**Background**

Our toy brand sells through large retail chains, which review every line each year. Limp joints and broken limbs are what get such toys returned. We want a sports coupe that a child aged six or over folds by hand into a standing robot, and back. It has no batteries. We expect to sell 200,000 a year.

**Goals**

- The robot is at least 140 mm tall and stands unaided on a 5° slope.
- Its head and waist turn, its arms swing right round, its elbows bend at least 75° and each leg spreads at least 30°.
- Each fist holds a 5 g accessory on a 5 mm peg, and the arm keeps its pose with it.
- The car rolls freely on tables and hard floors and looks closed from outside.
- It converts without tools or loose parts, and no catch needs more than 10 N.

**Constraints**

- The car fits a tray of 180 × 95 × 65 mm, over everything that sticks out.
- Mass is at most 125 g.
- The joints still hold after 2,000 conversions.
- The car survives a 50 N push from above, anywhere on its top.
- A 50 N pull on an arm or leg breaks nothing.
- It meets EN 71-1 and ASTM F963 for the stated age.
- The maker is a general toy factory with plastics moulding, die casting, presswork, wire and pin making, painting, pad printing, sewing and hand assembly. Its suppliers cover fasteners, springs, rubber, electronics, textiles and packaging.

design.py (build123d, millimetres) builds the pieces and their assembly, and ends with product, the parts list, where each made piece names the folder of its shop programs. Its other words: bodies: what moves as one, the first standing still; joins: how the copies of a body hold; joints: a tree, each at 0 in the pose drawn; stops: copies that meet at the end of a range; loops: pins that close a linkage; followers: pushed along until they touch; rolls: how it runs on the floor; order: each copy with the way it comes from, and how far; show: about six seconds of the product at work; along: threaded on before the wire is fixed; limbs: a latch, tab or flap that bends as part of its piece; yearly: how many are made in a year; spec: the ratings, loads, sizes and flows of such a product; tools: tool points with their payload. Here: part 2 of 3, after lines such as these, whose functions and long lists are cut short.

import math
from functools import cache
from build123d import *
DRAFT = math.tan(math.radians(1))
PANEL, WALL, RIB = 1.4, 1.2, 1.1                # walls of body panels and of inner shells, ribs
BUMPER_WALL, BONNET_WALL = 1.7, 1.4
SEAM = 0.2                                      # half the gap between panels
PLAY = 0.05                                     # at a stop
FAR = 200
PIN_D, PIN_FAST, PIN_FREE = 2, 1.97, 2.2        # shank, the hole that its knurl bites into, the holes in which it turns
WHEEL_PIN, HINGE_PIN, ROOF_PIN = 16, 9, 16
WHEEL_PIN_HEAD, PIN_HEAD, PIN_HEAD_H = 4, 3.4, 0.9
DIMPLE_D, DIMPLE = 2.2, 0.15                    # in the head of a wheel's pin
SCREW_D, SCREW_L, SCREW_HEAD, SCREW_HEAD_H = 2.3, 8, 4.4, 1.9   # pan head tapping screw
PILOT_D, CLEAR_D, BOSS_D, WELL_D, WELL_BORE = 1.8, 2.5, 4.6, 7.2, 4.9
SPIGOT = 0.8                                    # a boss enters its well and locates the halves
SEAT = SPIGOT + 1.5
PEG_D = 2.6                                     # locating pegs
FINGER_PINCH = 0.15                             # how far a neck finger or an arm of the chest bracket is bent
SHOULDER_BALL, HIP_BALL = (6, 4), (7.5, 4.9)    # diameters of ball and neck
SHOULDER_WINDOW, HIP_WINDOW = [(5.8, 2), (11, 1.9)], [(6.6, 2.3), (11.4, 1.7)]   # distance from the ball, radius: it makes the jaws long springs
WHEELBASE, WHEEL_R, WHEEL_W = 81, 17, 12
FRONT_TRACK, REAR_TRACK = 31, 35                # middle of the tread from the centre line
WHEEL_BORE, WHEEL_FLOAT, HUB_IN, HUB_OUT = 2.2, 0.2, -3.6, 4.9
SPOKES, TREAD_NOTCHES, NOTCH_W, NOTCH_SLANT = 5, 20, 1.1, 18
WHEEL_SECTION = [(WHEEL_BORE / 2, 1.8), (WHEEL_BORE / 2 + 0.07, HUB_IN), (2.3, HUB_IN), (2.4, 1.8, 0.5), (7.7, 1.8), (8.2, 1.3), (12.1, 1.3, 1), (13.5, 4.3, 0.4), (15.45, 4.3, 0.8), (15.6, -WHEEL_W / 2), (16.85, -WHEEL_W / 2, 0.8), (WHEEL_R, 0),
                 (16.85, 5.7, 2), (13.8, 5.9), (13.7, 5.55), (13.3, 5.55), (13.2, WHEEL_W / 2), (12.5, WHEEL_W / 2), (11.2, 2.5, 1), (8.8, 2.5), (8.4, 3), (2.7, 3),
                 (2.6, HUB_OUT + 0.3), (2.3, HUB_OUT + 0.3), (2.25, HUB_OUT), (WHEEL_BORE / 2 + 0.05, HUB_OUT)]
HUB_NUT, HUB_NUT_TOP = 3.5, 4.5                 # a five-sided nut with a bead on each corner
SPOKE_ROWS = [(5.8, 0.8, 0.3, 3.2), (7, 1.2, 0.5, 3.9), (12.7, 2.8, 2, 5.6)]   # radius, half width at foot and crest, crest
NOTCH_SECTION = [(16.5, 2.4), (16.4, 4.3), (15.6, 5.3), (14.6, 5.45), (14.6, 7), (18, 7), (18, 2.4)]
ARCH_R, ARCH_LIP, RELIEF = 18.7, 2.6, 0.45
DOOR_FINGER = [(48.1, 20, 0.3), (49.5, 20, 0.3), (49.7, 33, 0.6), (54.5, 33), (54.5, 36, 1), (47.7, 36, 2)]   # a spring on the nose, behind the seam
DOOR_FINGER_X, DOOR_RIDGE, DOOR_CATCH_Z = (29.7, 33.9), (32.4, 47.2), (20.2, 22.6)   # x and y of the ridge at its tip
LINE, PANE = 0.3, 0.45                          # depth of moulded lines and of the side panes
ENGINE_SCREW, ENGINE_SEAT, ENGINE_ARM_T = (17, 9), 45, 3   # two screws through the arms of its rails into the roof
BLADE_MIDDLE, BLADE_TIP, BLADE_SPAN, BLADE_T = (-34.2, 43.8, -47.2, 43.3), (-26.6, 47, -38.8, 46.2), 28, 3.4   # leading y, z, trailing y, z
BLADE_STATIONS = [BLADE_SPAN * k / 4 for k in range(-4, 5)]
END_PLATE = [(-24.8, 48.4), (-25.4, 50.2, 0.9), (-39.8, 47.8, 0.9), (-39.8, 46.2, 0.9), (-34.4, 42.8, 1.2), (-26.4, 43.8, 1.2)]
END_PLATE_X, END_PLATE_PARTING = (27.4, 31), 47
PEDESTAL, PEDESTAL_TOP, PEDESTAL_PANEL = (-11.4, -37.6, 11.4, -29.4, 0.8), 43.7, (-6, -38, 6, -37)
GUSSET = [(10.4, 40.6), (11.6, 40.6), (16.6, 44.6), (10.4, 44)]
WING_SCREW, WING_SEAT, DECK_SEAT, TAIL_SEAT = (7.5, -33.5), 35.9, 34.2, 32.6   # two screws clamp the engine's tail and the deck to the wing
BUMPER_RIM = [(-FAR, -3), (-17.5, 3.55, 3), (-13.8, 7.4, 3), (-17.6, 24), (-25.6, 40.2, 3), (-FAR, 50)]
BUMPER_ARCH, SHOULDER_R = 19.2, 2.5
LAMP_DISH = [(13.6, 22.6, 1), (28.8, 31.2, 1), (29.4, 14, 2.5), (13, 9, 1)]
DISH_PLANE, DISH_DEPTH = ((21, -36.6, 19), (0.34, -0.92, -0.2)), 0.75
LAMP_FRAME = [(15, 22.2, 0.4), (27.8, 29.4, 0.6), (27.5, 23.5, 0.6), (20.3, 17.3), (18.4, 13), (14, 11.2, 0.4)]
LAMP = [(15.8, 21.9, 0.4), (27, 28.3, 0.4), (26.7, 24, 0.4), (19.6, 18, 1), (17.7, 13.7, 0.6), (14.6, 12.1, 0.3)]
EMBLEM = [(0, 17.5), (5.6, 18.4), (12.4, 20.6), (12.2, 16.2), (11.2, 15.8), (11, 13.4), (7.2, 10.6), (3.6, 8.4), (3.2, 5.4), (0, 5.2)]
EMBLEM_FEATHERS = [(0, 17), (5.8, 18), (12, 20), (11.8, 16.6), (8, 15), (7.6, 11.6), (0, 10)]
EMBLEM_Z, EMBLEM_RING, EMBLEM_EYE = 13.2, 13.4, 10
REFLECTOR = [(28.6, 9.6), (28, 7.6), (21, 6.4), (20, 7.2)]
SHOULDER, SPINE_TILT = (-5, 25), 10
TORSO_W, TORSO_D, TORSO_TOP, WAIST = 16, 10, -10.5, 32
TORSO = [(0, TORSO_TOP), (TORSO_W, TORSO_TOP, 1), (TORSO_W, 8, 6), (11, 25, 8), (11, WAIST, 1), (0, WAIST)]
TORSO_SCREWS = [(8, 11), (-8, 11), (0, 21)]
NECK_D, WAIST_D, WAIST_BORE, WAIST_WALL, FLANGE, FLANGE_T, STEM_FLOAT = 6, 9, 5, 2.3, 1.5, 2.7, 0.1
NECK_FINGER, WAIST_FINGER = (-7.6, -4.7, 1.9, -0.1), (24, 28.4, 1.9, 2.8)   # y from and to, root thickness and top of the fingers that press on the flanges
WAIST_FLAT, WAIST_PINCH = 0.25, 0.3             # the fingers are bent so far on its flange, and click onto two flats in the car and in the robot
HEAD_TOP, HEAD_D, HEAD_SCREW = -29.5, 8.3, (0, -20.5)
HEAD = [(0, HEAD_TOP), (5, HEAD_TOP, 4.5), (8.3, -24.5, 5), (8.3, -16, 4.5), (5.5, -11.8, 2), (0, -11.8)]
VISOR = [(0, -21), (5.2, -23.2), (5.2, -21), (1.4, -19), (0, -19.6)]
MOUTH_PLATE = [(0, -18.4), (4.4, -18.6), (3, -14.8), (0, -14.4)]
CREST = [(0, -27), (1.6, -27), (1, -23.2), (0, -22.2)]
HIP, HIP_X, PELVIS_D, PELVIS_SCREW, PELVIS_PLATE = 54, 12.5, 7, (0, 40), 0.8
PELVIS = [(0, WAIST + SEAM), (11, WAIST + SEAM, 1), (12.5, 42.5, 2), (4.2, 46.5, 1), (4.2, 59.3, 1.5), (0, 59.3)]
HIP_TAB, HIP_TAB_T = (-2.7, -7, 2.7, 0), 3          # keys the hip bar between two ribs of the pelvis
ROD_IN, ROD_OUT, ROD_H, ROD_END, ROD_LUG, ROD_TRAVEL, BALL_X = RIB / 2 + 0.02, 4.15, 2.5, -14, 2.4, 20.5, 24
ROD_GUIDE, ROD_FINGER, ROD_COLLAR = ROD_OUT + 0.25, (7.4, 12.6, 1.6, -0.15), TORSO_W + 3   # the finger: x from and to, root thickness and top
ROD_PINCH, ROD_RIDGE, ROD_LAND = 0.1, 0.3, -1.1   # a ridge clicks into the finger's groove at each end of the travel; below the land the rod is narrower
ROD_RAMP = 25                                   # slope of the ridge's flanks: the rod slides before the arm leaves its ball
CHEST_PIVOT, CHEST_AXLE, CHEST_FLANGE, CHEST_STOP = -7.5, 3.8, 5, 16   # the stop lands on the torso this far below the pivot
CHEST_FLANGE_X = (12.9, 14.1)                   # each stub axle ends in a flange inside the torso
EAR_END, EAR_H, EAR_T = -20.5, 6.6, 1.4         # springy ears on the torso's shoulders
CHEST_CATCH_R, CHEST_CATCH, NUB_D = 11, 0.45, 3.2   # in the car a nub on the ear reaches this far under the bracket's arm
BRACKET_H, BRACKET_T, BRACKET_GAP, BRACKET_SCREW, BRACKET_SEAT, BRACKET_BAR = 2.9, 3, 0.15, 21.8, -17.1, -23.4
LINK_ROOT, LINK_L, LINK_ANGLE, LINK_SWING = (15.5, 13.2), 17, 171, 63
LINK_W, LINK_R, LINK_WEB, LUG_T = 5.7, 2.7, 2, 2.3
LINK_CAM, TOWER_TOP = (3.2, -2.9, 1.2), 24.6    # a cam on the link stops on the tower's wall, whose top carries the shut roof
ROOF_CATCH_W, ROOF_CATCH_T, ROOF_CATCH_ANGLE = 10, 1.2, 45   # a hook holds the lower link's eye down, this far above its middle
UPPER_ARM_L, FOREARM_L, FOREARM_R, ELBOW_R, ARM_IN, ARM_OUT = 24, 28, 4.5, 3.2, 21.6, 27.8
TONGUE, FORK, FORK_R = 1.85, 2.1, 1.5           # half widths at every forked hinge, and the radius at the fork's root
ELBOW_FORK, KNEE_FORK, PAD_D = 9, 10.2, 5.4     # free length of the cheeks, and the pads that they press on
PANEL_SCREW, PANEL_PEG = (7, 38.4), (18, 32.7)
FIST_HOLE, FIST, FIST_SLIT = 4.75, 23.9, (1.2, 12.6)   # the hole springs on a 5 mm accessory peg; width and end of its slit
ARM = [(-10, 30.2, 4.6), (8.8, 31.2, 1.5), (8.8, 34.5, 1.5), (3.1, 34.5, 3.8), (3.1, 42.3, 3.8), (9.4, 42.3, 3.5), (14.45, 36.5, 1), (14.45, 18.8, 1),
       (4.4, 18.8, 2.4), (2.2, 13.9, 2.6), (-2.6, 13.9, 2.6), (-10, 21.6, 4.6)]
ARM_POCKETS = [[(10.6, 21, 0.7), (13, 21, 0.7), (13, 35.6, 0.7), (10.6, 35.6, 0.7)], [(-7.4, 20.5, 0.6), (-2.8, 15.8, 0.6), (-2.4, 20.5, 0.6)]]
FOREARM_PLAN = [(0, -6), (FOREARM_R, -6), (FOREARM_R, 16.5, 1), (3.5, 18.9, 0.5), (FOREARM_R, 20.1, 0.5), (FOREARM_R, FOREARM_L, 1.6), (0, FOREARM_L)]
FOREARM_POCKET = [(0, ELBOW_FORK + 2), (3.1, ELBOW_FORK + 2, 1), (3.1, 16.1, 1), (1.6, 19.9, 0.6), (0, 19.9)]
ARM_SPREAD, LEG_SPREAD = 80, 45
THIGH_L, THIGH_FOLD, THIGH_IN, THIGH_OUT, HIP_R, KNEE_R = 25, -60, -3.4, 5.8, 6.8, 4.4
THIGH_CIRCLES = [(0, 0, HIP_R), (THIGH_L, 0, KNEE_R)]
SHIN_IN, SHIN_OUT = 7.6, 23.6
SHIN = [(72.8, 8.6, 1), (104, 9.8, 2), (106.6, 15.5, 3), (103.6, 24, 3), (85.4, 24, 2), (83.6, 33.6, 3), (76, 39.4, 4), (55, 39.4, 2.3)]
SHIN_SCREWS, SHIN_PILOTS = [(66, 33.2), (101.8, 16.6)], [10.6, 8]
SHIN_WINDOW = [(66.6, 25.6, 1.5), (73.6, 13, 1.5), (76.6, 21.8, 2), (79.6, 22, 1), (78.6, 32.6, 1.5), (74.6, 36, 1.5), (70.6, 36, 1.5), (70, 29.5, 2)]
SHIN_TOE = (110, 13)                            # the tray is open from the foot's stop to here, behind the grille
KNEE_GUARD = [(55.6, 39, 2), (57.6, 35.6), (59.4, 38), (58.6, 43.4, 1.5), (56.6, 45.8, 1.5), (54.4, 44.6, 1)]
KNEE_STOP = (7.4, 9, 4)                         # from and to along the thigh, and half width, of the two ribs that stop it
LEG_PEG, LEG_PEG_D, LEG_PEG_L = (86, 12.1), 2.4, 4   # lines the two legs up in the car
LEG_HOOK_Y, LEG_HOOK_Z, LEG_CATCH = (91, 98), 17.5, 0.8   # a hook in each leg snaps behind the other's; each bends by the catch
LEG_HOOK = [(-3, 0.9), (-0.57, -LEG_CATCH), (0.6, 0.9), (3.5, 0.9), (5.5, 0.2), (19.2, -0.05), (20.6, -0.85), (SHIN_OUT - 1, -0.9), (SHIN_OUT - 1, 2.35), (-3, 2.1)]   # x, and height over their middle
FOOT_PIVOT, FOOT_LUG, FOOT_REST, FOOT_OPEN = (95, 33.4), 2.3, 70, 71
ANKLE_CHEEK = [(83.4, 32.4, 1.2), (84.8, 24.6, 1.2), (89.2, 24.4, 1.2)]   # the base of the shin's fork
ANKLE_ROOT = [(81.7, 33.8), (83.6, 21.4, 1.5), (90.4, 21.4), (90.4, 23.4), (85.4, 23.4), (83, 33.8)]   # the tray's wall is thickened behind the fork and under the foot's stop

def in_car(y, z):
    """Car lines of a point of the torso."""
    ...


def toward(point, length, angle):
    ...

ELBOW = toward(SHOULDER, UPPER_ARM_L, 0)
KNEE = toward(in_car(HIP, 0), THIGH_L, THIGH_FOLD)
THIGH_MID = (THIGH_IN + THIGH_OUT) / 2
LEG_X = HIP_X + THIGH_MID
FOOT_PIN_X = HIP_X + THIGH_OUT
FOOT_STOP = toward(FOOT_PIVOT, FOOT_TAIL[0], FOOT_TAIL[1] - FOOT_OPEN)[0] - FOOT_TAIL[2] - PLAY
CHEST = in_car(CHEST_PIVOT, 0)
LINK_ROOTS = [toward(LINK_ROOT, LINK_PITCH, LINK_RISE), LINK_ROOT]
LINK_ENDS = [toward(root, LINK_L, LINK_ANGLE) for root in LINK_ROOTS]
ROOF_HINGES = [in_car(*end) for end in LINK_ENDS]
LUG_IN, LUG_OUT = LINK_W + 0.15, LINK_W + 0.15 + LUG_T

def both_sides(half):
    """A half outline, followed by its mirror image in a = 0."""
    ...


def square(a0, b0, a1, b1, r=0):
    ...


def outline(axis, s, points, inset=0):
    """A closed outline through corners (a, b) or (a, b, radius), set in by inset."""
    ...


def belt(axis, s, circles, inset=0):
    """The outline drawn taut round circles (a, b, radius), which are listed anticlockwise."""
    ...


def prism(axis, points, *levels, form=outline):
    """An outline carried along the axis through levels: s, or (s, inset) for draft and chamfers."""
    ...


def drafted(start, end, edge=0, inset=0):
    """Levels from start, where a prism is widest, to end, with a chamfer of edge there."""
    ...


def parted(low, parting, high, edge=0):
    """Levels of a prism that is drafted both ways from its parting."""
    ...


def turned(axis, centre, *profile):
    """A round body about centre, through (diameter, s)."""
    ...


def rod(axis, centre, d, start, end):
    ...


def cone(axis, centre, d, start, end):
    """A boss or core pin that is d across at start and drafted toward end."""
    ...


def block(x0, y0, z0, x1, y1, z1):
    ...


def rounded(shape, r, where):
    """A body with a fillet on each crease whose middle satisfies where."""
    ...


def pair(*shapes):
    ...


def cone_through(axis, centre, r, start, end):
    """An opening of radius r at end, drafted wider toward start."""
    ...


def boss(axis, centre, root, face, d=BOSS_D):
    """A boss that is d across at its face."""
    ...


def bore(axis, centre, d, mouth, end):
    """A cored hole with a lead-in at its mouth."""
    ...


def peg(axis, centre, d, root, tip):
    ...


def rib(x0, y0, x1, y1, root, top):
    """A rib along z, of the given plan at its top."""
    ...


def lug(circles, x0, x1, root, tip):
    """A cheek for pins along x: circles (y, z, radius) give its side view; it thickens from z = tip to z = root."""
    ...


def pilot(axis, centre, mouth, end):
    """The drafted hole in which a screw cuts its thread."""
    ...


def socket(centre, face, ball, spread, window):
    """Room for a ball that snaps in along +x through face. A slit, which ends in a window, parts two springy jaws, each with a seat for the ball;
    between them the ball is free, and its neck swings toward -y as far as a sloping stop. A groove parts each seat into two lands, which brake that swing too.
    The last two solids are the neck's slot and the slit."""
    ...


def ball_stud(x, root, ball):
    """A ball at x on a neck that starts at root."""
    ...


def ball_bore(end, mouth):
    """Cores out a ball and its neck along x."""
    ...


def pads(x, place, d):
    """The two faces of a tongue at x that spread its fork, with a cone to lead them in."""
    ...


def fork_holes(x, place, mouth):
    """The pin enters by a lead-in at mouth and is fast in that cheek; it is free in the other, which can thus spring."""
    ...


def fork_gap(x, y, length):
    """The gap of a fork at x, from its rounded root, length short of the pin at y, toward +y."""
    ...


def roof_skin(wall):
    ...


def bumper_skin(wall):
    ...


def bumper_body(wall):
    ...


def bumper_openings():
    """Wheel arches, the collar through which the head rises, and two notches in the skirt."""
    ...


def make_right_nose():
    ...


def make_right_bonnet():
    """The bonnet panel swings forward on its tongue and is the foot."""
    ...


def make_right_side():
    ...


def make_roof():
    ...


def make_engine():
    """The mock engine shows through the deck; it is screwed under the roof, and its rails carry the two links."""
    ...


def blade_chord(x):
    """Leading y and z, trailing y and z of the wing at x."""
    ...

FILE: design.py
@cache
def make_wing():
    sections = []
    for x in BLADE_STATIONS:
        y0, z0, y1, z1 = blade_chord(x)
        t = BLADE_T / 2
        sections.append(outline("x", x, [(y0, z0 + t, 1), (y1, z1 + t * 0.85, 0.5), (y1, z1 - t * 0.85, 0.5), (y0, z0 - t, 1)]))
    with BuildPart() as wing:
        add(Solid.make_loft(sections))
        inner, outer = END_PLATE_X
        end_plate = prism("x", END_PLATE, (inner, 0.6), inner + 0.7, outer - 0.7, (outer, 0.6))
        add(pair(end_plate & prism("z", square(inner + 0.02, -45, outer - 0.02, -20), *parted(41, END_PLATE_PARTING, 51))))
        pedestal = [prism("z", square(*plan), *drafted(PEDESTAL_TOP, 30)) for plan in (PEDESTAL, PEDESTAL_PANEL)] + pair(prism("y", GUSSET, -34.6, -32.8))
        inside = WING_SCREW[0] - BOSS_D / 2 - 0.2
        add(pedestal[0] + pedestal[1:] - prism("z", square(-inside - WALL, PEDESTAL[1], inside + WALL, PEDESTAL[3]), *drafted(30, PEDESTAL_TOP - WALL, inset=WALL)) - roof_skin(-0.1))
        add(pair(boss("z", WING_SCREW, 41, WING_SEAT)))
        add(pair(pilot("z", WING_SCREW, WING_SEAT, PEDESTAL_TOP - WALL)), mode=Mode.SUBTRACT)
    return wing.part


def lamp_dish():
    """The hollow round a tail lamp, with sloping sides."""
    plane = Plane(DISH_PLANE[0], z_dir=DISH_PLANE[1])
    points = [(*list(plane.to_local_coords(plane.intersect(Axis((x, 0, z), (0, 1, 0)))))[:2], r + 1.6) for x, z, r in LAMP_DISH]
    return plane.location * prism("z", points, (-2, 2), (2.4, -2))


@cache
def make_bumper():
    rear = lambda points: prism("y", points, -50, -20)
    with BuildPart() as bumper:
        add(rounded(bumper_body(0), SHOULDER_R, lambda p: p.Y < -8 and 15 < p.Z < 43))
        skirt = prism("x", [(-FAR, 1), (0, 1), (0, 6.4), (-FAR, 2)], -45, 45)
        add((rod("x", (0, WHEEL_R), 2 * (BUMPER_ARCH + ARCH_LIP), -45, 45) + skirt) & bumper_skin(-RELIEF))
        add(pair(lamp_dish() - bumper_skin(DISH_DEPTH), rear(REFLECTOR) - bumper_skin(RELIEF)), mode=Mode.SUBTRACT)
        add(pair(rear(LAMP_FRAME) & bumper_skin(LINE)))
        add(pair(rear(LAMP) & bumper_skin(-LINE)))
        add(rear(both_sides(EMBLEM)) & bumper_skin(-0.9))
        add(rear(both_sides(EMBLEM_FEATHERS)) & bumper_skin(-1.3))
        add(cone("y", (0, EMBLEM_Z), EMBLEM_RING, -30, -50) & bumper_skin(-1.7))
        add(cone_through("y", (0, EMBLEM_Z), EMBLEM_EYE / 2, -50, -35) - bumper_skin(0.5), mode=Mode.SUBTRACT)
        add(bumper_body(BUMPER_WALL), mode=Mode.SUBTRACT)
        add(prism("x", BUMPER_RIM, -50, 50), mode=Mode.INTERSECT)
        add(bumper_openings(), mode=Mode.SUBTRACT)
        seat, stop, stop_face = CHEST[0] + BRACKET_SEAT, (0, CHEST[1] - CHEST_STOP), CHEST[0] - TORSO_D - PLAY
        add([post & bumper_skin(1.2) for post in (*pair(boss("y", (BRACKET_SCREW, CHEST[1]), -42, seat)), boss("y", stop, -42, stop_face, 4.2))])
        add(cone("y", stop, 2.2, stop_face, -35), mode=Mode.SUBTRACT)
        add(pair(pilot("y", (BRACKET_SCREW, CHEST[1]), seat, seat - (SCREW_L - BRACKET_T) - 0.8)), mode=Mode.SUBTRACT)
    return bumper.part


# ---------------------------------------------------------------- Wheels and pins

@cache
def make_wheel():
    with BuildPart() as wheel:
        add(Solid.revolve(Face(outline("y", 0, WHEEL_SECTION)), 360, Axis.Z))
        spoke = Solid.make_loft([outline("x", r, [(-foot, 2), (foot, 2), (crest, top), (-crest, top)]) for r, foot, crest, top in SPOKE_ROWS], ruled=True)
        add(prism("z", [toward((0, 0), HUB_NUT, 360 * k / SPOKES) for k in range(SPOKES)], *drafted(2.5, HUB_NUT_TOP)) - rod("z", (0, 0), 4, 0, 9))
        with PolarLocations(0, SPOKES):
            add(spoke & turned("z", (0, 0), (23.4, 1.8), (26.2, 5), (26.2, 7)))
            add(cone("z", (HUB_NUT - 0.3, 0), 1, 2.2, HUB_NUT_TOP + 0.2))
        notch = prism("y", NOTCH_SECTION, -1, 1) & prism("z", square(10, -NOTCH_W / 2, 20, NOTCH_W / 2), (2, 0), (8, -6 * DRAFT))
        notch = notch.rotate(Axis((WHEEL_R - 0.5, 0, 0), (0, 0, 1)), NOTCH_SLANT)
        with PolarLocations(0, TREAD_NOTCHES):
            add([notch, notch.mirror(Plane.XY) & block(16.3, -3, -7, 19, 3, 0)], mode=Mode.SUBTRACT)
    return wheel.part


def pin(length, head):
    """A headed pin; its shank points to -z."""
    # The knurl that holds it in its hole is drawn plain
    with BuildPart() as part:
        with BuildSketch(Plane.XZ):
            Polygon((0, -length), (PIN_D / 2 - 0.25, -length), (PIN_D / 2, 0.5 - length), (PIN_D / 2, 0), (head / 2, 0), (head / 2, PIN_HEAD_H), (0, PIN_HEAD_H), align=None)
        revolve(axis=Axis.Z)
        fillet(part.edges().group_by(Axis.Z)[-1].filter_by(GeomType.CIRCLE), 0.4)
    return part.part


def make_wheel_pin():
    with BuildPart() as part:
        add(pin(WHEEL_PIN, WHEEL_PIN_HEAD))
        add(turned("z", (0, 0), (DIMPLE_D, PIN_HEAD_H), (DIMPLE_D - 2 * DIMPLE, PIN_HEAD_H - DIMPLE)), mode=Mode.SUBTRACT)
    return part.part


def make_hinge_pin():
    return pin(HINGE_PIN, PIN_HEAD)


def make_roof_pin():
    return pin(ROOF_PIN, PIN_HEAD)


def tapping_screw(length=SCREW_L):
    with BuildPart() as part:
        with BuildSketch(Plane.XZ):
            Polygon((0, -length), (0.25, -length), (SCREW_D / 2, 0.8 * SCREW_D - length), (SCREW_D / 2, 0), (SCREW_HEAD / 2, 0), (SCREW_HEAD / 2, 1.1), (1.45, SCREW_HEAD_H), (0, SCREW_HEAD_H), align=None)
        revolve(axis=Axis.Z)
        with BuildSketch(Plane.XY.offset(SCREW_HEAD_H)):
            Rectangle(2.2, 0.5)
            Rectangle(0.5, 2.2)
        extrude(amount=-1, mode=Mode.SUBTRACT)
    return part.part


# ---------------------------------------------------------------- The robot inside

def half_body(plan, depth, edge, wall=0):
    """One half of a shell that parts at z = 0, or with wall the room in it."""
    return prism("z", both_sides(plan), *drafted(0, depth - math.copysign(wall, depth), edge - 0.55 * wall, wall))


def screw_bosses(places, depth):
    """Bosses in a half below z = 0, and their pilot holes."""
    return ([turned("z", p, (BOSS_D + 0.2, WALL - 0.1 - depth), (BOSS_D, SPIGOT - 0.3), (BOSS_D - 0.6, SPIGOT)) for p in places],
            [pilot("z", p, SPIGOT, WALL - depth) for p in places])


def screw_wells(places, depth):
    """Wells in a half above z = 0, and their bores."""
    return ([boss("z", p, depth - 0.5, 0, WELL_D) for p in places],
            [turned("z", p, (BOSS_D + 0.2, -1), (BOSS_D + 0.2, SPIGOT), (CLEAR_D, SPIGOT), (CLEAR_D, SEAT), (WELL_BORE, SEAT), (WELL_BORE + 0.2, depth + 1)) for p in places])


def stem(d, shoulder, wall_end, side):
    """Half of a stem that passes through the torso's wall."""
    way = math.copysign(1, wall_end - shoulder)
    return rod("y", (0, 0), d, shoulder - way, wall_end + way * PLAY) & block(-FAR, -FAR, 0, FAR, FAR, side * FAR)


def flange(d, wall_end, way, side):
    """One half carries the whole flange behind the wall, so that no seam crosses the track of the fingers."""
    start, wide = wall_end + way * STEM_FLOAT, d + 2 * FLANGE
    disc = turned("y", (0, 0), (1, start), (wide, start + way * 0.06), (wide, start + way * (FLANGE_T - 0.1)), (1, start + way * FLANGE_T))
    return disc + stem(d, wall_end, start + way, side)


def turned_over(*groups):
    return [[solid.mirror(Plane.XY) for solid in solids] for solids in groups]


def torso_openings():
    """The slots of the shoulder rods and their ridges, the seats of neck, waist and chest, and the windows in which the chest's flanges turn."""
    exit_slot = block(TORSO_W - 3, RIB / 2, -ROD_H - 0.1, TORSO_W + PLAY, ROD_GUIDE, ROD_H + 0.1) + block(TORSO_W - 3, ROD_OUT, ROD_LAND - 0.3, TORSO_W + PLAY, ROD_GUIDE + ROD_RIDGE, 0)
    seats = [rod("y", (0, 0), d + 0.2, *span) for d, span in ((NECK_D, (TORSO_TOP - PLAY, TORSO_TOP + 2)), (WAIST_D, (WAIST - WAIST_WALL - 0.5, WAIST + PLAY)))]
    chest = [rod("x", (CHEST_PIVOT, 0), CHEST_AXLE + 0.2, TORSO_W - 2, TORSO_W + PLAY), block(CHEST_FLANGE_X[0] - 0.3, TORSO_TOP - PLAY, -2.2, TORSO_W - EAR_T - 0.2, TORSO_TOP + 2, 2.2)]
    return [exit_slot, exit_slot.rotate(Axis.Z, 180), *seats, *pair(*chest)]


def rod_vee(travel, point, low, high):
    """A ridge of the rod or the groove of its finger, whose point lies so far outside the rod."""
    x, y = sum(ROD_FINGER[:2]) / 2 - travel, ROD_OUT + point
    run = 0.9 / math.tan(math.radians(ROD_RAMP))
    return prism("z", [(x, y), (x - run, y - 0.9), (x + run, y - 0.9)], low, high)


def finger(face, y0, y1, t, top):
    """A tapering spring on the floor of the front half, filleted at its root; it presses toward -x with its face."""
    floor = WALL - TORSO_D
    section = [(face - 0.9, floor - 0.5), (face - 0.9, floor - 0.05), (face - 0.09, floor - 0.05, 0.7), (face + 0.009 * top, top), (face + WALL, top),
               (face + t, floor - 0.05, 0.7), (face + t + 0.8, floor - 0.05), (face + t + 0.8, floor - 0.5)]
    return prism("y", section, y0 - 1, y1 + 1) & rib(face - 2, y0, face + 4, y1, floor - 1, top + 0.1)


def ear_spot(height):
    """The place (y, z) on an ear that lies so high over the middle of the bracket's arm in the car."""
    return toward(toward((CHEST_PIVOT, 0), CHEST_CATCH_R, 180 - SPINE_TILT), height, 90 - SPINE_TILT)


def ear_studs():
    """Places of the nub that latches the bumper from below, and of the peg that stops it from above."""
    return ear_spot(-BRACKET_H - PLAY - NUB_D / 2 + BRACKET_GAP + 0.2), ear_spot(BRACKET_H + PLAY + PEG_D / 2)


def torso_half(side):
    """side is 1 for the back, -1 for the front. The back guides and stops each rod; a finger in the front presses it against the middle rib."""
    floor, edge, bearer = side * (TORSO_D - 0.5), TORSO_W - 0.8, side * (ROD_H + 0.1)
    stop = ROD_END + ROD_LUG + ROD_TRAVEL + PLAY
    if side > 0:
        channel = [rib(-4, ROD_GUIDE, CHEST_FLANGE_X[0] - 0.5, ROD_GUIDE + RIB, floor, 0), rib(stop, 0, stop + RIB, ROD_GUIDE + RIB / 2, floor, bearer)]
    else:
        start, end, *sizes = ROD_FINGER
        spring = finger(ROD_OUT - ROD_PINCH, -end, -start, *sizes).rotate(Axis.Z, 90) - rod_vee(0, ROD_RIDGE - PLAY, WALL - TORSO_D, 1)
        channel = [spring, *(rib(x, 0, x + RIB, ROD_OUT - 1.8, floor, bearer) for x in (stop, -stop - RIB))]
    ribs = [rib(-edge, -RIB / 2, edge, RIB / 2, floor, 0), rib(-edge, WAIST - WAIST_WALL, edge, WAIST - 0.8, floor, 0), *channel, *(part.rotate(Axis.Z, 180) for part in channel)]
    ear = prism("z", square(TORSO_W - EAR_T - 0.2, EAR_END, TORSO_W - 0.01, TORSO_TOP + WALL), *drafted(0, side * (EAR_H + (side > 0) * 1.2)))
    with BuildPart() as half:
        add(half_body(TORSO, side * TORSO_D, 2))
        add(pair(ear))
        add(half_body(TORSO, side * TORSO_D, 2, WALL), mode=Mode.SUBTRACT)
        add([part & half_body(TORSO, side * TORSO_D, 2, 0.5) for part in ribs])
        add(torso_openings(), mode=Mode.SUBTRACT)
    return half.part


@cache
def make_torso_front():
    """Its screws are driven from the front, because the roof is already on the back."""
    wells, bores = turned_over(*screw_wells(TORSO_SCREWS, TORSO_D))
    height = BRACKET_GAP + CHEST_CATCH
    with BuildPart() as front:
        add(torso_half(-1))
        add(pair(*(prism("z", square(0.6, y, 8.4 - 0.5 * k, y + 4, 1.2), *drafted(0.5 - TORSO_D, -TORSO_D - 0.8, 0.5)) for k, y in enumerate((14, 19, 24)))))
        add(pair(finger(NECK_D / 2 + FLANGE - FINGER_PINCH, *NECK_FINGER), finger(WAIST_D / 2 + FLANGE - WAIST_PINCH, *WAIST_FINGER)))
        add(pair(turned("x", ear_studs()[0], (NUB_D, TORSO_W - 0.2), (NUB_D - 2 * height - 0.4, TORSO_W + height))))
        add(wells)
        add(bores, mode=Mode.SUBTRACT)
    return front.part


def roof_catch():
    """The hook over the lower link's eye, and the room under its barb, which is open through the torso's back."""
    (y, z), half = LINK_ENDS[1], ROOF_CATCH_W / 2
    face, crest = y - LINK_R - 0.1, toward(LINK_ENDS[1], LINK_R + 0.03, 180 - ROOF_CATCH_ANGLE)
    under, top = (face, crest[1] - 1.3 * (crest[0] - face)), crest[1] + 1.6
    back = face - 0.1 - ROOF_CATCH_T
    hook = [(face - 0.1, TORSO_D - 1), under, crest, (face - 0.1, top), (face - 0.1 - RIB, top), (back, TORSO_D - 0.05, 0.7), (back - 0.8, TORSO_D - 0.05), (back - 0.8, TORSO_D - 1)]
    room = [(face - 0.11, TORSO_D - 2), (face + 1.3, TORSO_D - 2), (face + 1.2, crest[1]), crest, under]
    return prism("x", hook, -half - 1, half + 1) & rib(-half, y - 6, half, y, TORSO_D - 1, top), prism("x", room, -half - 0.8, half + 0.8)


def tower_face():
    """The y at which the upper link's cam stops, with the roof raised."""
    along, across, r = LINK_CAM
    return toward(toward(LINK_ROOTS[0], along, LINK_ANGLE - LINK_SWING), across, LINK_ANGLE - LINK_SWING + 90)[0] + r + PLAY

@cache
def make_torso_back():
    """Lugs and a tower carry the roof's links; saddles stop their eyes in line with the holes."""
    bosses, pilots = turned_over(*screw_bosses(TORSO_SCREWS, TORSO_D))
    (y1, z1), (y0, z0) = LINK_ROOTS
    (end_y, end_z), wall, root = LINK_ENDS[1], tower_face(), TORSO_D - 2.5
    cheeks = [lug([(y0 - 1, 7, LINK_R + 0.2), (y0 + 1, 7, LINK_R + 0.2), (y0, z0, LINK_R)], LUG_IN + 0.05, LUG_OUT - 0.05, root, z0 + LINK_R),
              lug([(y1 - 1.2, 7, LINK_R), (wall - 1, 7, 1.8), (wall - 1, z1 + 0.9, 1.6), (y1, z1, LINK_R)], LUG_IN + 0.05, LUG_OUT - 0.05, root, z1 + LINK_R)]
    saddles = [rib(-2, y0 - 2, 2, y0 + 2, root, z0 - 1.8) - rod("x", (y0, z0), 2 * LINK_R + 0.2, -3, 3), rib(-RIB / 2, y1 - 1.5, RIB / 2, wall + 0.5, root, z1 - LINK_R - 0.1)]
    rest = rib(2, end_y - 0.6, 2 + RIB, end_y + 2, root, end_z - LINK_R)
    hook, window = roof_catch()
    relief = block(TORSO_W - FINGER_PINCH - 2 * PLAY, CHEST_PIVOT - BRACKET_H, 0, TORSO_W + PLAY, -ROD_OUT, TORSO_D)   # the bracket's arms press on the front alone
    with BuildPart() as back:
        add(torso_half(1))
        add([part - half_body(TORSO, TORSO_D, 2, 0.5) for part in (*pair(*cheeks, rest), *saddles, rib(-LUG_OUT - 0.1, wall + 0.02, LUG_OUT + 0.1, wall + WALL, root, TOWER_TOP))])
        add([window, *pair(relief)], mode=Mode.SUBTRACT)
        add([*bosses, hook, *pair(peg("x", ear_studs()[1], PEG_D, TORSO_W - 0.4, TORSO_W + 2.2))])
        add([*pilots, *(fork_holes(0, place, LUG_OUT) for place in LINK_ROOTS)], mode=Mode.SUBTRACT)
    return back.part


def head_half(side):
    with BuildPart() as half:
        add(half_body(HEAD, side * HEAD_D, 2.4))
        add(stem(NECK_D, HEAD[-1][1], TORSO_TOP + WALL, side))
        round_parts = [turned("y", (0, 0), (8.4, HEAD[-1][1] - 0.5), (8.2, TORSO_TOP - 0.2), (5, TORSO_TOP - 0.1)), *pair(turned("x", (-20, 0), (6, 7.5), (5.4, 9.3), (1, 9.6)))]
        add([part & block(-FAR, -FAR, 0, FAR, FAR, side * FAR) for part in round_parts])
        add(half_body(HEAD, side * HEAD_D, 2.4, WALL), mode=Mode.SUBTRACT)
    return half.part


@cache
def make_head_front():
    bosses, pilots = screw_bosses([HEAD_SCREW], HEAD_D)
    with BuildPart() as front:
        add([head_half(-1), flange(NECK_D, TORSO_TOP + WALL, 1, -1)])
        add([prism("z", both_sides(points), *drafted(0.5 - HEAD_D, -HEAD_D - 0.9, 0.4)) for points in (MOUTH_PLATE, CREST)])
        add(prism("z", both_sides(VISOR), -HEAD_D - 1, LINE - HEAD_D), mode=Mode.SUBTRACT)
        add(bosses)
        add(pilots, mode=Mode.SUBTRACT)
    return front.part


@cache
def make_head_back():
    wells, bores = screw_wells([HEAD_SCREW], HEAD_D)
    with BuildPart() as back:
        add([head_half(1), *wells])
        add(bores, mode=Mode.SUBTRACT)
    return back.part


def pelvis_openings():
    """The bore of the waist's stem and the seats of the hip bar."""
    return [rod("y", (0, 0), WAIST_BORE, WAIST - WAIST_WALL - STEM_FLOAT, WAIST + 3), rod("x", (HIP, 0), HIP_BALL[1] + 0.1, -PELVIS[-2][0] - PLAY, PELVIS[-2][0] + PLAY)]


def pelvis_half(side):
    floor = side * (PELVIS_D - 1)
    with BuildPart() as half:
        add(stem(WAIST_D, WAIST + SEAM, WAIST - WAIST_WALL, side))
        add(half_body(PELVIS, side * PELVIS_D, 1.5))
        add(half_body(PELVIS, side * PELVIS_D, 1.5, WALL), mode=Mode.SUBTRACT)
        add(rib(-WAIST_D + 1, WAIST + 1, WAIST_D - 1, WAIST + SEAM + WAIST_WALL, floor, 0) & half_body(PELVIS, side * PELVIS_D, 1.5, 0.5))
        add(pelvis_openings(), mode=Mode.SUBTRACT)
        add(rib(-0.7, HIP + HIP_TAB[1], 0.7, HIP - HIP_BALL[1] / 2 - 0.5, floor, side * HIP_TAB_T / 2))
    return half.part


@cache
def make_pelvis_front():
    bosses, pilots = screw_bosses([PELVIS_SCREW], PELVIS_D + PELVIS_PLATE)
    with BuildPart() as front:
        add([pelvis_half(-1), prism("z", both_sides([(0, 35), (7, 35), (4, 43), (0, 45)]), *drafted(0.5 - PELVIS_D, -PELVIS_D - PELVIS_PLATE, 0.5)), *bosses])
        add(pilots, mode=Mode.SUBTRACT)
    return front.part


@cache
def make_pelvis_back():
    wells, bores = screw_wells([PELVIS_SCREW], PELVIS_D)
    with BuildPart() as back:
        add([pelvis_half(1), *wells, flange(WAIST_D, WAIST - WAIST_WALL, -1, 1)])
        add([*bores, *pair(block(WAIST_D / 2 + FLANGE - WAIST_FLAT, 0, -9, 9, WAIST, 9))], mode=Mode.SUBTRACT)
    return back.part


@cache
def make_hip_bar():
    with BuildPart() as bar:
        with BuildSketch():
            Polygon(*(p[:2] for p in square(*HIP_TAB)), align=None)
        extrude(amount=HIP_TAB_T / 2, both=True)
        add(pair(ball_stud(HIP_X, 0, HIP_BALL)))
        add(pair(ball_bore(0, HIP_X + HIP_BALL[0])), mode=Mode.SUBTRACT)
    return bar.part


@cache
def make_shoulder_rod():
    shoulder = TORSO_W + PLAY
    with BuildPart() as part:
        with BuildSketch():
            Polygon((ROD_END, ROD_IN), (shoulder, ROD_IN), (shoulder, -2.2), (ROD_COLLAR, -2.2), (ROD_COLLAR, ROD_OUT), (ROD_END, ROD_OUT), align=None)
        extrude(amount=ROD_H, both=True)
        add(prism("z", square(ROD_END + 0.2, ROD_IN + 0.2, ROD_END + ROD_LUG, ROD_OUT - 0.2), *drafted(ROD_H, ROD_H + 2)))
        add(block(ROD_END, ROD_OUT - 0.6, -ROD_H, ROD_FINGER[1] + 1, ROD_OUT, ROD_LAND), mode=Mode.SUBTRACT)
        add([rod_vee(travel, ROD_RIDGE, ROD_LAND, -0.2) for travel in (0, ROD_TRAVEL)])
        add(ball_stud(BALL_X, shoulder + 1, SHOULDER_BALL))
        add(ball_bore(ROD_COLLAR, BALL_X + SHOULDER_BALL[0]), mode=Mode.SUBTRACT)
    return part.part


@cache
def make_chest_bracket():
    """A yoke round the head. Its flanged stub axles are shut in between the torso's halves, its arms spring on the torso's sides, and its ears are screwed to the bumper."""
    inner = TORSO_W + BRACKET_GAP
    outer, ear, (start, end) = inner + BRACKET_T, BRACKET_SCREW + 3, CHEST_FLANGE_X
    axle = turned("x", (0, 0), (CHEST_FLANGE, start), (CHEST_FLANGE, end), (CHEST_AXLE, end + 0.05), (CHEST_AXLE, TORSO_W - FINGER_PINCH - 0.02), (2 * BRACKET_H - 0.7, TORSO_W - FINGER_PINCH), (2 * BRACKET_H - 0.1, inner + 0.1))
    plan = [(0, BRACKET_BAR), (10.5, BRACKET_BAR, 2), (inner, BRACKET_SEAT - 1, 2), (inner, 4), (outer, 4), (outer, BRACKET_SEAT + BRACKET_T, 0.4), (ear, BRACKET_SEAT + BRACKET_T), (ear, BRACKET_SEAT),
            (outer - 0.6, BRACKET_SEAT), (outer - 0.6, BRACKET_SEAT - 2, 2), (11.3, BRACKET_BAR - 1.8, 4), (0, BRACKET_BAR - 1.8)]
    with BuildPart() as bracket:
        add(pair(prism("z", plan, -BRACKET_H, BRACKET_H)))
        add(prism("x", [(-40, -BRACKET_H - 1), (0, -BRACKET_H - 1), (0, BRACKET_H + 1), (-40, BRACKET_H + 1)], -FAR, FAR) + rod("x", (0, 0), 2 * BRACKET_H - 0.02, -FAR, FAR), mode=Mode.INTERSECT)
        add(pair(axle))
        add(pair(rod("y", (BRACKET_SCREW, 0), CLEAR_D, BRACKET_SEAT - 1, BRACKET_SEAT + BRACKET_T + 1)), mode=Mode.SUBTRACT)
    return bracket.part


@cache
def make_roof_link():
    with BuildPart() as link:
        for y in (0, LINK_L):
            add(turned("x", (y, 0), (2 * LINK_R - 0.7, -LINK_W), (2 * LINK_R - 0.15, 0.4 - LINK_W), (2 * LINK_R, 0), (2 * LINK_R - 0.15, LINK_W - 0.4), (2 * LINK_R - 0.7, LINK_W)))
        add(prism("x", square(0, -LINK_WEB / 2, LINK_L, LINK_WEB / 2), *parted(0.8 - LINK_W, 0, LINK_W - 0.8)))
        add(prism("x", [(0, 0, LINK_R - 0.4), LINK_CAM], *parted(0.6 - LINK_W, 0, LINK_W - 0.6), form=belt))
        eye = [(PIN_FREE + 0.6, LINK_W), (PIN_FREE + 0.1, LINK_W - 0.3)]
        add([turned("x", (y, 0), *((d, -x) for d, x in eye), (PIN_FREE, 0), *eye[::-1]) for y in (0, LINK_L)], mode=Mode.SUBTRACT)
    return link.part


def shoulder_socket():
    return socket((BALL_X, *SHOULDER), ARM_IN, SHOULDER_BALL, ARM_SPREAD, SHOULDER_WINDOW)


def pin_seat(track):
    """The face of a wheel's boss, and the blind hole whose floor stops the pin and leaves the wheel its float."""
    face = track + HUB_IN - WHEEL_FLOAT
    return face, track + HUB_OUT + WHEEL_FLOAT - WHEEL_PIN


@cache
def make_right_upper_arm():
    reach, back = ELBOW[0] + FOREARM_R - 0.2, ELBOW[1] + FOREARM_R + PLAY
    face, floor = pin_seat(REAR_TRACK)
    with BuildPart() as arm:
        add(prism("x", ARM, *drafted(ARM_IN, ARM_OUT)))
        add(prism("x", square(12, back, reach, back + 6.2, 0.6), *drafted(ARM_IN, ARM_OUT)))
        add(prism("x", [(12, ELBOW[1] - FOREARM_R + 0.2), (reach - 0.1, ELBOW[1] - FOREARM_R + 0.2, FOREARM_R - 0.3), (reach - 0.1, back + 2), (12, back + 2)], BALL_X - TONGUE, BALL_X + TONGUE))
        add([boss("x", (0, WHEEL_R), ARM_OUT, face, 5), pads(BALL_X, ELBOW, PAD_D)])
        add([*shoulder_socket(), *(prism("x", pocket, *drafted(ARM_IN, ARM_OUT - WALL)) for pocket in ARM_POCKETS),
             bore("x", (0, WHEEL_R), PIN_FAST, face, floor), rod("x", ELBOW, PIN_FREE, ARM_IN, ARM_OUT), bore("x", PANEL_PEG, PEG_D + 0.2, ARM_OUT, ARM_IN),
             turned("x", PANEL_SCREW, (WELL_BORE + 0.2, ARM_IN), (WELL_BORE, ARM_OUT - 2), (CLEAR_D, ARM_OUT - 2), (CLEAR_D, ARM_OUT))], mode=Mode.SUBTRACT)
    return arm.part


def finger_lines():
    return pair(*(block(FOREARM_R - 0.5, FIST - 2.4, z - 0.3, 9, FOREARM_L + 1, z + 0.3) for z in (-2.1, 0, 2.1)))


@cache
def make_forearm():
    with BuildPart() as forearm:
        add(prism("z", both_sides(FOREARM_PLAN), *parted(-FOREARM_R - 0.2, 0, FOREARM_R + 0.2, 0.8)))
        add(prism("x", [(0, 0, ELBOW_R), (2.6, 0, FOREARM_R), (FOREARM_L + 5, 0, FOREARM_R), (2.6, 0, FOREARM_R)], -9, 9, form=belt), mode=Mode.INTERSECT)
        width, end = FIST_SLIT
        add([prism("z", square(-FORK, -9, FORK, ELBOW_FORK, FORK_R), (-6, -0.1), 0, (6, -0.1)), prism("z", both_sides(FOREARM_POCKET), *drafted(FOREARM_R + 1, WALL - FOREARM_R)),
             prism("z", square(-width / 2, end, width / 2, FOREARM_L + 2, 0.55), (-6, -0.1), 0, (6, -0.1)),
             turned("z", (0, FIST), (FIST_HOLE + 1, -FOREARM_R - 0.1), (FIST_HOLE + 0.1, 0.6 - FOREARM_R), (FIST_HOLE, 0), (FIST_HOLE + 0.1, FOREARM_R - 0.6), (FIST_HOLE + 1, FOREARM_R + 0.1)),
             fork_holes(0, (0, 0), FOREARM_R), *finger_lines()], mode=Mode.SUBTRACT)
    return forearm.part


def hip_socket():
    return socket((0, 0, 0), THIGH_IN, HIP_BALL, LEG_SPREAD, HIP_WINDOW)


def knee_fork():
    return fork_gap(THIGH_MID, THIGH_L, KNEE_FORK)


@cache
def make_thigh():
    with BuildPart() as thigh:
        add(prism("x", THIGH_CIRCLES, *drafted(THIGH_IN, THIGH_OUT, 1), form=belt))
        add([*hip_socket(), knee_fork(), fork_holes(THIGH_MID, (THIGH_L, 0), THIGH_OUT)], mode=Mode.SUBTRACT)
    return thigh.part


def shin_room(wall):
    return prism("x", SHIN, *drafted(SHIN_IN, SHIN_OUT - wall, inset=wall))


def shin_toe():
    return prism("x", square(FOOT_STOP + 0.12, SHIN_TOE[1], SHIN_TOE[0], 30), *drafted(0, SHIN_OUT - WALL - 1.5, 3, inset=-0.36))


def ankle_gap():
    y, z = FOOT_PIVOT
    return Pos(0, 0, z) * fork_gap(LEG_X, y, y - SHIN[4][0])


def leg_hook(side):
    """side is 1 for the right leg's hook, which lies above the left one's."""
    (y0, y1), z = LEG_HOOK_Y, LEG_HOOK_Z
    return prism("y", [(x, z + side * height) for x, height in LEG_HOOK], y0 - 1, y1 + 1) & prism("x", square(y0, z - 5, y1, z + 5), (SHIN_OUT, -0.15), (-3.5, 0.15))


@cache
def shin():
    """A tray inside the nose half that carries knee, foot and front wheel. A springy fork holds the foot, whose tail stops on the end of the tray's wall."""
    face, floor = pin_seat(FRONT_TRACK)
    at_knee, wall = Location((LEG_X, *KNEE), (THIGH_FOLD + 90, 0, 0)), 9.2
    inner, outer = HIP_X + THIGH_IN, HIP_X + THIGH_OUT
    near, far, half = KNEE_STOP
    edge = KNEE_R + (HIP_R - KNEE_R) * far / THIGH_L
    with BuildPart() as part:
        add(prism("x", SHIN, *parted(SHIN_IN, LEG_X, SHIN_OUT)))
        add(prism("x", KNEE_GUARD, *parted(LEG_X - 6, LEG_X, LEG_X + 6, 0.9)))
        add(at_knee * prism("x", [(0, 0, KNEE_R - 0.8), (wall, -2.5, 2.5), (wall, 2.5, 2.5)], -TONGUE, TONGUE, form=belt))
        add([at_knee * prism("x", square(edge, way * near, wall, way * far), *parted(-half, 0, half)) for way in (1, -1)])
        add(pads(LEG_X, KNEE, PAD_D + 0.6))
        add([shin_room(WALL), prism("x", SHIN_WINDOW, SHIN_OUT - 2, SHIN_OUT), shin_toe()], mode=Mode.SUBTRACT)
        add([prism("x", ANKLE_ROOT, *drafted(SHIN_OUT - 1, inner)), prism("x", [*ANKLE_CHEEK, (*FOOT_PIVOT, FOOT_LUG)], *parted(inner, LEG_X, outer), form=belt) - ankle_gap()])
        add([boss("x", (WHEELBASE, WHEEL_R), SHIN_OUT, face, 5), boss("x", (WHEELBASE, WHEEL_R), SHIN_OUT - 1, floor - 1.6, 5), boss("x", LEG_PEG, SHIN_OUT - 1, PLAY / 2, LEG_PEG_D + 2)])
        add([bore("x", (WHEELBASE, WHEEL_R), PIN_FAST, face, floor), rod("x", KNEE, PIN_FREE, 0, 20), fork_holes(LEG_X, FOOT_PIVOT, outer),
             cone("x", LEG_PEG, LEG_PEG_D + 0.5, SHIN_OUT, SHIN_IN + 0.5), *(rod("x", place, CLEAR_D, SHIN_OUT - 2, SHIN_OUT) for place in SHIN_SCREWS)], mode=Mode.SUBTRACT)
    return part.part


@cache
def make_right_shin():
    with BuildPart() as part:
        add([shin(), leg_hook(1), turned("x", LEG_PEG, (LEG_PEG_D, SEAM), (LEG_PEG_D - 0.05, 1 - LEG_PEG_L), (LEG_PEG_D - 1, -LEG_PEG_L))])
    return part.part


@cache
def make_left_shin():
    with BuildPart() as part:
        add([shin(), leg_hook(-1)])
        add(turned("x", LEG_PEG, (LEG_PEG_D + 0.7, 0), (LEG_PEG_D + 0.2, 0.3), (LEG_PEG_D, SHIN_IN - 1)), mode=Mode.SUBTRACT)
    return left(part.part)


def left(right):
    with BuildPart() as part:
        mirror(right, about=Plane.YZ)
    return part.part


def make_left_nose():
    return left(make_right_nose())


def make_left_bonnet():
    return left(make_right_bonnet())


def make_left_side():
    return left(make_right_side())


def make_left_upper_arm():
    return left(make_right_upper_arm())


# ---------------------------------------------------------------- Assembly

SIDES = {"right": 1, "left": -1}
TORSO_AT = Location((0, *SHOULDER), (SPINE_TILT, 0, 0))
PELVIS_AT = TORSO_AT * Rot(0, 180, 0)           # in the car the waist is turned half round


def across(side, x, place, way=1):
    """At x on that side, with z pointing outward (inward, if way is -1)."""
    return Location((side * x, *place), (0, 90 * side * way, 0))


WHEEL_PLACES = [(side, track, (y, WHEEL_R)) for side in SIDES.values() for track, y in ((FRONT_TRACK, WHEELBASE), (REAR_TRACK, 0))]
HINGE_PINS = [place for side in SIDES.values() for place in
              (across(1, side * BALL_X + FOREARM_R, ELBOW), across(side, HIP_X + THIGH_OUT, KNEE), across(side, FOOT_PIN_X, FOOT_PIVOT))]
ROOF_SCREWS = [(side * x, y, z) for x, y, z in ((*ENGINE_SCREW, ENGINE_SEAT), (*WING_SCREW, TAIL_SEAT)) for side in SIDES.values()]
ROOF_PIN_X = LUG_OUT + 0.12

if __name__ == "__main__":
    wheel, forearm, thigh, shoulder_rod = make_wheel(), make_forearm(), make_thigh(), make_shoulder_rod()
    wheel_pin, hinge_pin, roof_pin, screw = make_wheel_pin(), make_hinge_pin(), make_roof_pin(), tapping_screw(SCREW_L)
    assembly = Compound(children=[
        TORSO_AT * make_torso_front(),  # Torso front-1
        TORSO_AT * make_torso_back(),  # Torso back-1
        TORSO_AT * make_head_front(),  # Head front-1
        TORSO_AT * make_head_back(),  # Head back-1
        PELVIS_AT * make_pelvis_front(),  # Pelvis front-1
        PELVIS_AT * make_pelvis_back(),  # Pelvis back-1
        TORSO_AT * Pos(0, HIP) * make_hip_bar(),  # Hip bar-1
        *[TORSO_AT * Rot(0, 0, turn) * shoulder_rod for turn in (0, 180)],  # Shoulder rod
        Pos(0, *CHEST) * make_chest_bracket(),  # Chest bracket-1
        Pos() * make_bumper(),  # Bumper-1
        *[TORSO_AT * Location((0, *root), (LINK_ANGLE, 0, 0)) * make_roof_link() for root in LINK_ROOTS],  # Roof link
        Pos() * make_roof(),  # Roof-1
        Pos() * make_engine(),  # Engine-1
        Pos() * make_wing(),  # Wing-1
        Pos() * make_right_upper_arm(),  # Right upper arm-1
        Pos() * make_left_upper_arm(),  # Left upper arm-1
        Pos() * make_right_side(),  # Right side panel-1
        Pos() * make_left_side(),  # Left side panel-1
        *[Pos(side * BALL_X, *ELBOW) * forearm for side in SIDES.values()],  # Forearm
        *[Location((side * HIP_X, *in_car(HIP, 0)), (THIGH_FOLD, 90 - 90 * side, 0)) * thigh for side in SIDES.values()],  # Thigh
        Pos() * make_right_shin(),  # Right shin-1
        Pos() * make_left_shin(),  # Left shin-1
        Pos() * make_right_nose(),  # Right nose half-1
        Pos() * make_left_nose(),  # Left nose half-1
        Pos() * make_right_bonnet(),  # Right bonnet panel-1
        Pos() * make_left_bonnet(),  # Left bonnet panel-1
        *[across(side, track, place) * wheel for side, track, place in WHEEL_PLACES],  # Wheel
        *[across(side, track + HUB_OUT + WHEEL_FLOAT, place) * wheel_pin for side, track, place in WHEEL_PLACES],  # Wheel pin
        *[place * hinge_pin for place in HINGE_PINS],  # Hinge pin
        *[across(1, ROOF_PIN_X, place) * roof_pin for place in (*(in_car(*root) for root in LINK_ROOTS), *ROOF_HINGES)],  # Roof pin
        *[TORSO_AT * Location((*place, -SEAT), (180, 0, 0)) * screw for place in TORSO_SCREWS],  # Screw
        TORSO_AT * Pos(*HEAD_SCREW, SEAT) * screw,  # Screw-4
        *[across(side, x, place, -1) * screw for side in SIDES.values() for x, place in ((ARM_OUT - 2, PANEL_SCREW), *((SHIN_OUT - WALL, p) for p in SHIN_SCREWS))],  # Screw
        PELVIS_AT * Pos(*PELVIS_SCREW, SEAT) * screw,  # Screw-11
        *[Location((side * BRACKET_SCREW, CHEST[0] + BRACKET_SEAT + BRACKET_T, CHEST[1]), (-90, 0, 0)) * screw for side in SIDES.values()],  # Screw
        *[Location(place, (180, 0, 0)) * screw for place in ROOF_SCREWS],  # Screw
    ])


def made(material, finish, *names):
    return {name: {"folder": name.lower().replace(" ", "_"), "material": material, "finish": finish} for name in names}


def hinge(name, on, moves, place, x=0, axis=(1, 0, 0), **more):
    return {"name": name, "type": "hinge", "on": on, "moves": moves, "at": [x, *place], "axis": list(axis), **more}


SPINE = [0, math.cos(math.radians(SPINE_TILT)), math.sin(math.radians(SPINE_TILT))]
BACK = [0, -SPINE[2], SPINE[1]]
HIP_STRAIGHT = SPINE_TILT - THIGH_FOLD
CHEST_DOWN = 90 + SPINE_TILT
HIP_STANDING, KNEE_STANDING, SPLAY = 62, 71.5, 15   # the shins rake back, so that grille and toes are level under the upright robot


def each(joint, value):
    return {f"{name} {joint}": value for name in SIDES}


def feet_apart(angle):
    return {**{f"{name} hip.tilt": -angle * side for name, side in SIDES.items()}, **each("foot", FOOT_OPEN)}


def spring(name, of, box, root, axis, angle, presses):
    """A finger of a moulding, which lies between two corners and is bent about its root by what it presses."""
    at = TORSO_AT if of.startswith("Torso") else Location()
    root, tip = ((at * Pos(point)).position for point in (root, Vector(root) + axis))
    return ({"name": name, "of": of, "box": [list(map(min, *box)), list(map(max, *box))], "at": list(root), "axis": list(tip - root), "range": [0, angle]},
            {"joint": name, "between": [name, presses], "toward": -1})


FINGER_ROOT = WALL - TORSO_D + 0.7
HANDED = ("upper arm", "side panel", "shin", "nose half", "bonnet panel")
ARMS_OUT = each("shoulder rod", ROD_TRAVEL)
ROOF_UP = {"roof link": LINK_SWING}
CHEST_FOLDED = {**ARMS_OUT, "chest": CHEST_DOWN}
LEGS_DOWN = {**each("hip.turn", HIP_STANDING), **each("knee", KNEE_STANDING)}
UNFOLDED = {**CHEST_FOLDED, **ROOF_UP, **LEGS_DOWN}
ROBOT = {**UNFOLDED, **feet_apart(SPLAY), "waist": 180}


def arm_and_leg(name, n):
    """Bodies, joins, joints and order of assembly of the arm and leg on one side; n counts the sides from 0."""
    side, Name = SIDES[name], name.capitalize()
    upper_arm, panel, shin, nose, bonnet = (f"{Name} {piece}-1" for piece in HANDED)
    rod, forearm, thigh = (f"{piece}-{n + 1}" for piece in ("Shoulder rod", "Forearm", "Thigh"))
    front_wheel, rear_wheel, front_pin, rear_pin = (f"{piece}-{2 * n + k}" for piece in ("Wheel", "Wheel pin") for k in (1, 2))
    elbow_pin, knee_pin, foot_pin = (f"Hinge pin-{3 * n + k}" for k in (1, 2, 3))
    panel_screw, *shin_screws = (f"Screw-{3 * n + k}" for k in (5, 6, 7))
    outside, inside = {"from": [side, 0, 0], "travel": 30}, {"from": [-side, 0, 0], "travel": 40}
    handed = lambda *ends: sorted(side * end for end in ends)
    (door_y, door_z, _), hook_root, waist = DOOR_FINGER[2], LEG_HOOK[5][0], WAIST_D / 2 + FLANGE - WAIST_PINCH
    return {
        "bodies": {f"{name} rod": [rod], f"{name} upper arm": [upper_arm, panel, panel_screw, rear_pin], f"{name} forearm": [forearm, elbow_pin],
                   f"{name} thigh": [thigh, knee_pin], f"{name} shin": [shin, nose, *shin_screws, front_pin, foot_pin], f"{name} foot": [bonnet],
                   f"{name} front wheel": [front_wheel], f"{name} rear wheel": [rear_wheel]},
        "joins": [[pin, piece, "press"] for pin, piece in ((rear_pin, upper_arm), (front_pin, shin), (elbow_pin, forearm), (knee_pin, thigh), (foot_pin, shin))]
                 + [[upper_arm, rod, "snap"], [thigh, "Hip bar-1", "snap"]],
        "joints": [
            {"name": f"{name} shoulder rod", "type": "slide", "on": "torso", "moves": f"{name} rod", "at": [side * TORSO_W, *SHOULDER], "axis": [side, 0, 0],
             "range": [0, ROD_TRAVEL], "holds_by": [rod, f"{name} rod finger"], "lifted": True},
            # A raised arm has the whole spread; a hanging one spreads 60 degrees, until its wheel meets the chest
            {"name": f"{name} shoulder", "type": "ball", "on": f"{name} rod", "moves": f"{name} upper arm", "at": [side * BALL_X, *SHOULDER], "axis": [1, 0, 0],
             "range": {"turn": [-180, 180], "tilt": handed(-20, ARM_SPREAD), "lean": [-20, 20]}, "after": {**ROBOT, f"{name} shoulder.turn": 180},
             "holds_by": [rod, upper_arm], "lifted": True},
            hinge(f"{name} elbow", f"{name} upper arm", f"{name} forearm", ELBOW, side * BALL_X, (-1, 0, 0), range=[0, 90], holds_by=[forearm, upper_arm], lifted=True),
            # With the waist turned and the arms forward a leg has the whole swing; square to the torso it swings back 40 degrees, until it meets the roof
            {"name": f"{name} hip", "type": "ball", "on": "pelvis", "moves": f"{name} thigh", "at": [side * HIP_X, *in_car(HIP, 0)], "axis": [1, 0, 0],
             "range": {"turn": [HIP_STRAIGHT - 90, HIP_STRAIGHT + 90], "tilt": handed(-LEG_SPREAD, 0), "lean": handed(-25, 0)},
             "after": {**ROBOT, **each("shoulder.turn", -90), **feet_apart(SPLAY / 2), "waist": -90 * side}, "holds_by": ["Hip bar-1", thigh], "lifted": True},
            hinge(f"{name} knee", f"{name} thigh", f"{name} shin", KNEE, side * LEG_X, (-1, 0, 0), range=[0, 180], after={**ROBOT, f"{name} hip.turn": HIP_STRAIGHT + 30}, holds_by=[thigh, shin], lifted=True),
            hinge(f"{name} foot", f"{name} shin", f"{name} foot", FOOT_PIVOT, side * LEG_X, (-1, 0, 0), range=[0, FOOT_OPEN], holds_by=[bonnet, shin]),
            hinge(f"{name} front wheel", f"{name} shin", f"{name} front wheel", (WHEELBASE, WHEEL_R), side * FRONT_TRACK),
            hinge(f"{name} rear wheel", f"{name} upper arm", f"{name} rear wheel", (0, WHEEL_R), side * REAR_TRACK)],
        "springs": [
            spring(f"{name} door finger", nose, [(side * (DOOR_FINGER_X[0] - 0.3), DOOR_RIDGE[1] - 0.5, DOOR_FINGER[0][1] - 0.5), (side * (DOOR_FINGER_X[1] + 0.3), door_y + 0.3, door_z - 0.7)],
                   (side * DOOR_RIDGE[0], door_y - 1, door_z - 0.7), (1, 0, 0), 3, panel),
            spring(f"{name} leg hook", shin, [(side * (LEG_HOOK[0][0] - 0.5), LEG_HOOK_Y[0] - 0.5, LEG_HOOK_Z - side * 1.2), (side * hook_root, LEG_HOOK_Y[1] + 0.5, LEG_HOOK_Z + side * 3)],
                   (side * hook_root, LEG_HOOK_Y[0], LEG_HOOK_Z + side), (0, 1, 0), 2.5, f"{'Left' if side > 0 else 'Right'} shin-1"),
            spring(f"{name} rod finger", "Torso front-1", [(side * (ROD_FINGER[0] - 0.15), side * (ROD_OUT - 0.5), FINGER_ROOT), (side * (ROD_FINGER[1] + 0.15), side * (ROD_OUT + ROD_FINGER[2]), 0.2)],
                   (side * ROD_FINGER[0], side * (ROD_OUT + 0.6), FINGER_ROOT), (-side, 0, 0), 4.5, rod),
            spring(f"{name} ear", "Torso front-1", [(side * (TORSO_W - 2), EAR_END - 0.5, -EAR_H - 0.5), (side * (TORSO_W + 1), TORSO_TOP - 0.7, 0.5)],
                   (side * (TORSO_W - EAR_T / 2), TORSO_TOP - 0.7, 0), (0, 0, -side), 4, "Chest bracket-1"),
            spring(f"{name} waist finger", "Torso front-1", [(side * (waist - 0.5), WAIST_FINGER[0] - 0.15, FINGER_ROOT), (side * (waist + WAIST_FINGER[2]), WAIST_FINGER[1] + 0.15, WAIST_FINGER[3] + 0.2)],
                   (side * (waist + WAIST_FINGER[2] / 2), WAIST_FINGER[0], FINGER_ROOT), (0, side, 0), 2.5, "Pelvis back-1")],
        "stops": [{"joint": f"{name} shoulder rod", "at": 0, "between": [rod, "Torso back-1"]}, {"joint": f"{name} shoulder rod", "at": ROD_TRAVEL, "between": [rod, "Torso back-1"]},
                  *({"joint": f"{name} elbow", "at": at, "between": [forearm, upper_arm]} for at in (0, 90)),
                  *({"joint": f"{name} knee", "at": at, "between": [thigh, shin]} for at in (0, 180)),
                  {"joint": f"{name} foot", "at": 0, "between": [bonnet, shin]}, {"joint": f"{name} foot", "at": FOOT_OPEN, "between": [bonnet, shin]}],
        "order": [
            {"group": f"{name} leg", "steps": [
                {"put": [shin]}, {"put": [thigh], "from": [0, -1, 0], "travel": 25}, {"put": [knee_pin], **outside},
                {"put": [bonnet], "from": [0, 0, 1], "travel": 20}, {"put": [foot_pin], **outside}, {"put": [nose], "from": [0, 1, 0], "travel": 65},
                {"put": shin_screws, **inside}, {"put": [front_wheel], **outside}, {"put": [front_pin], **outside}]},
            {"put": [f"@{name} leg"], **outside},
            {"group": f"{name} arm", "steps": [
                {"put": [upper_arm]}, {"put": [forearm], "from": [0, 1, 0], "travel": 20}, {"put": [elbow_pin], "from": [1, 0, 0], "travel": 30}, {"put": [panel], **outside},
                {"put": [panel_screw], **inside}, {"put": [rear_wheel], **outside}, {"put": [rear_pin], **outside}]},
            {"put": [f"@{name} arm"], **outside}]}


RIGHT, LEFT = arm_and_leg("right", 0), arm_and_leg("left", 1)
CATCH_Y = LINK_ENDS[1][0] - LINK_R
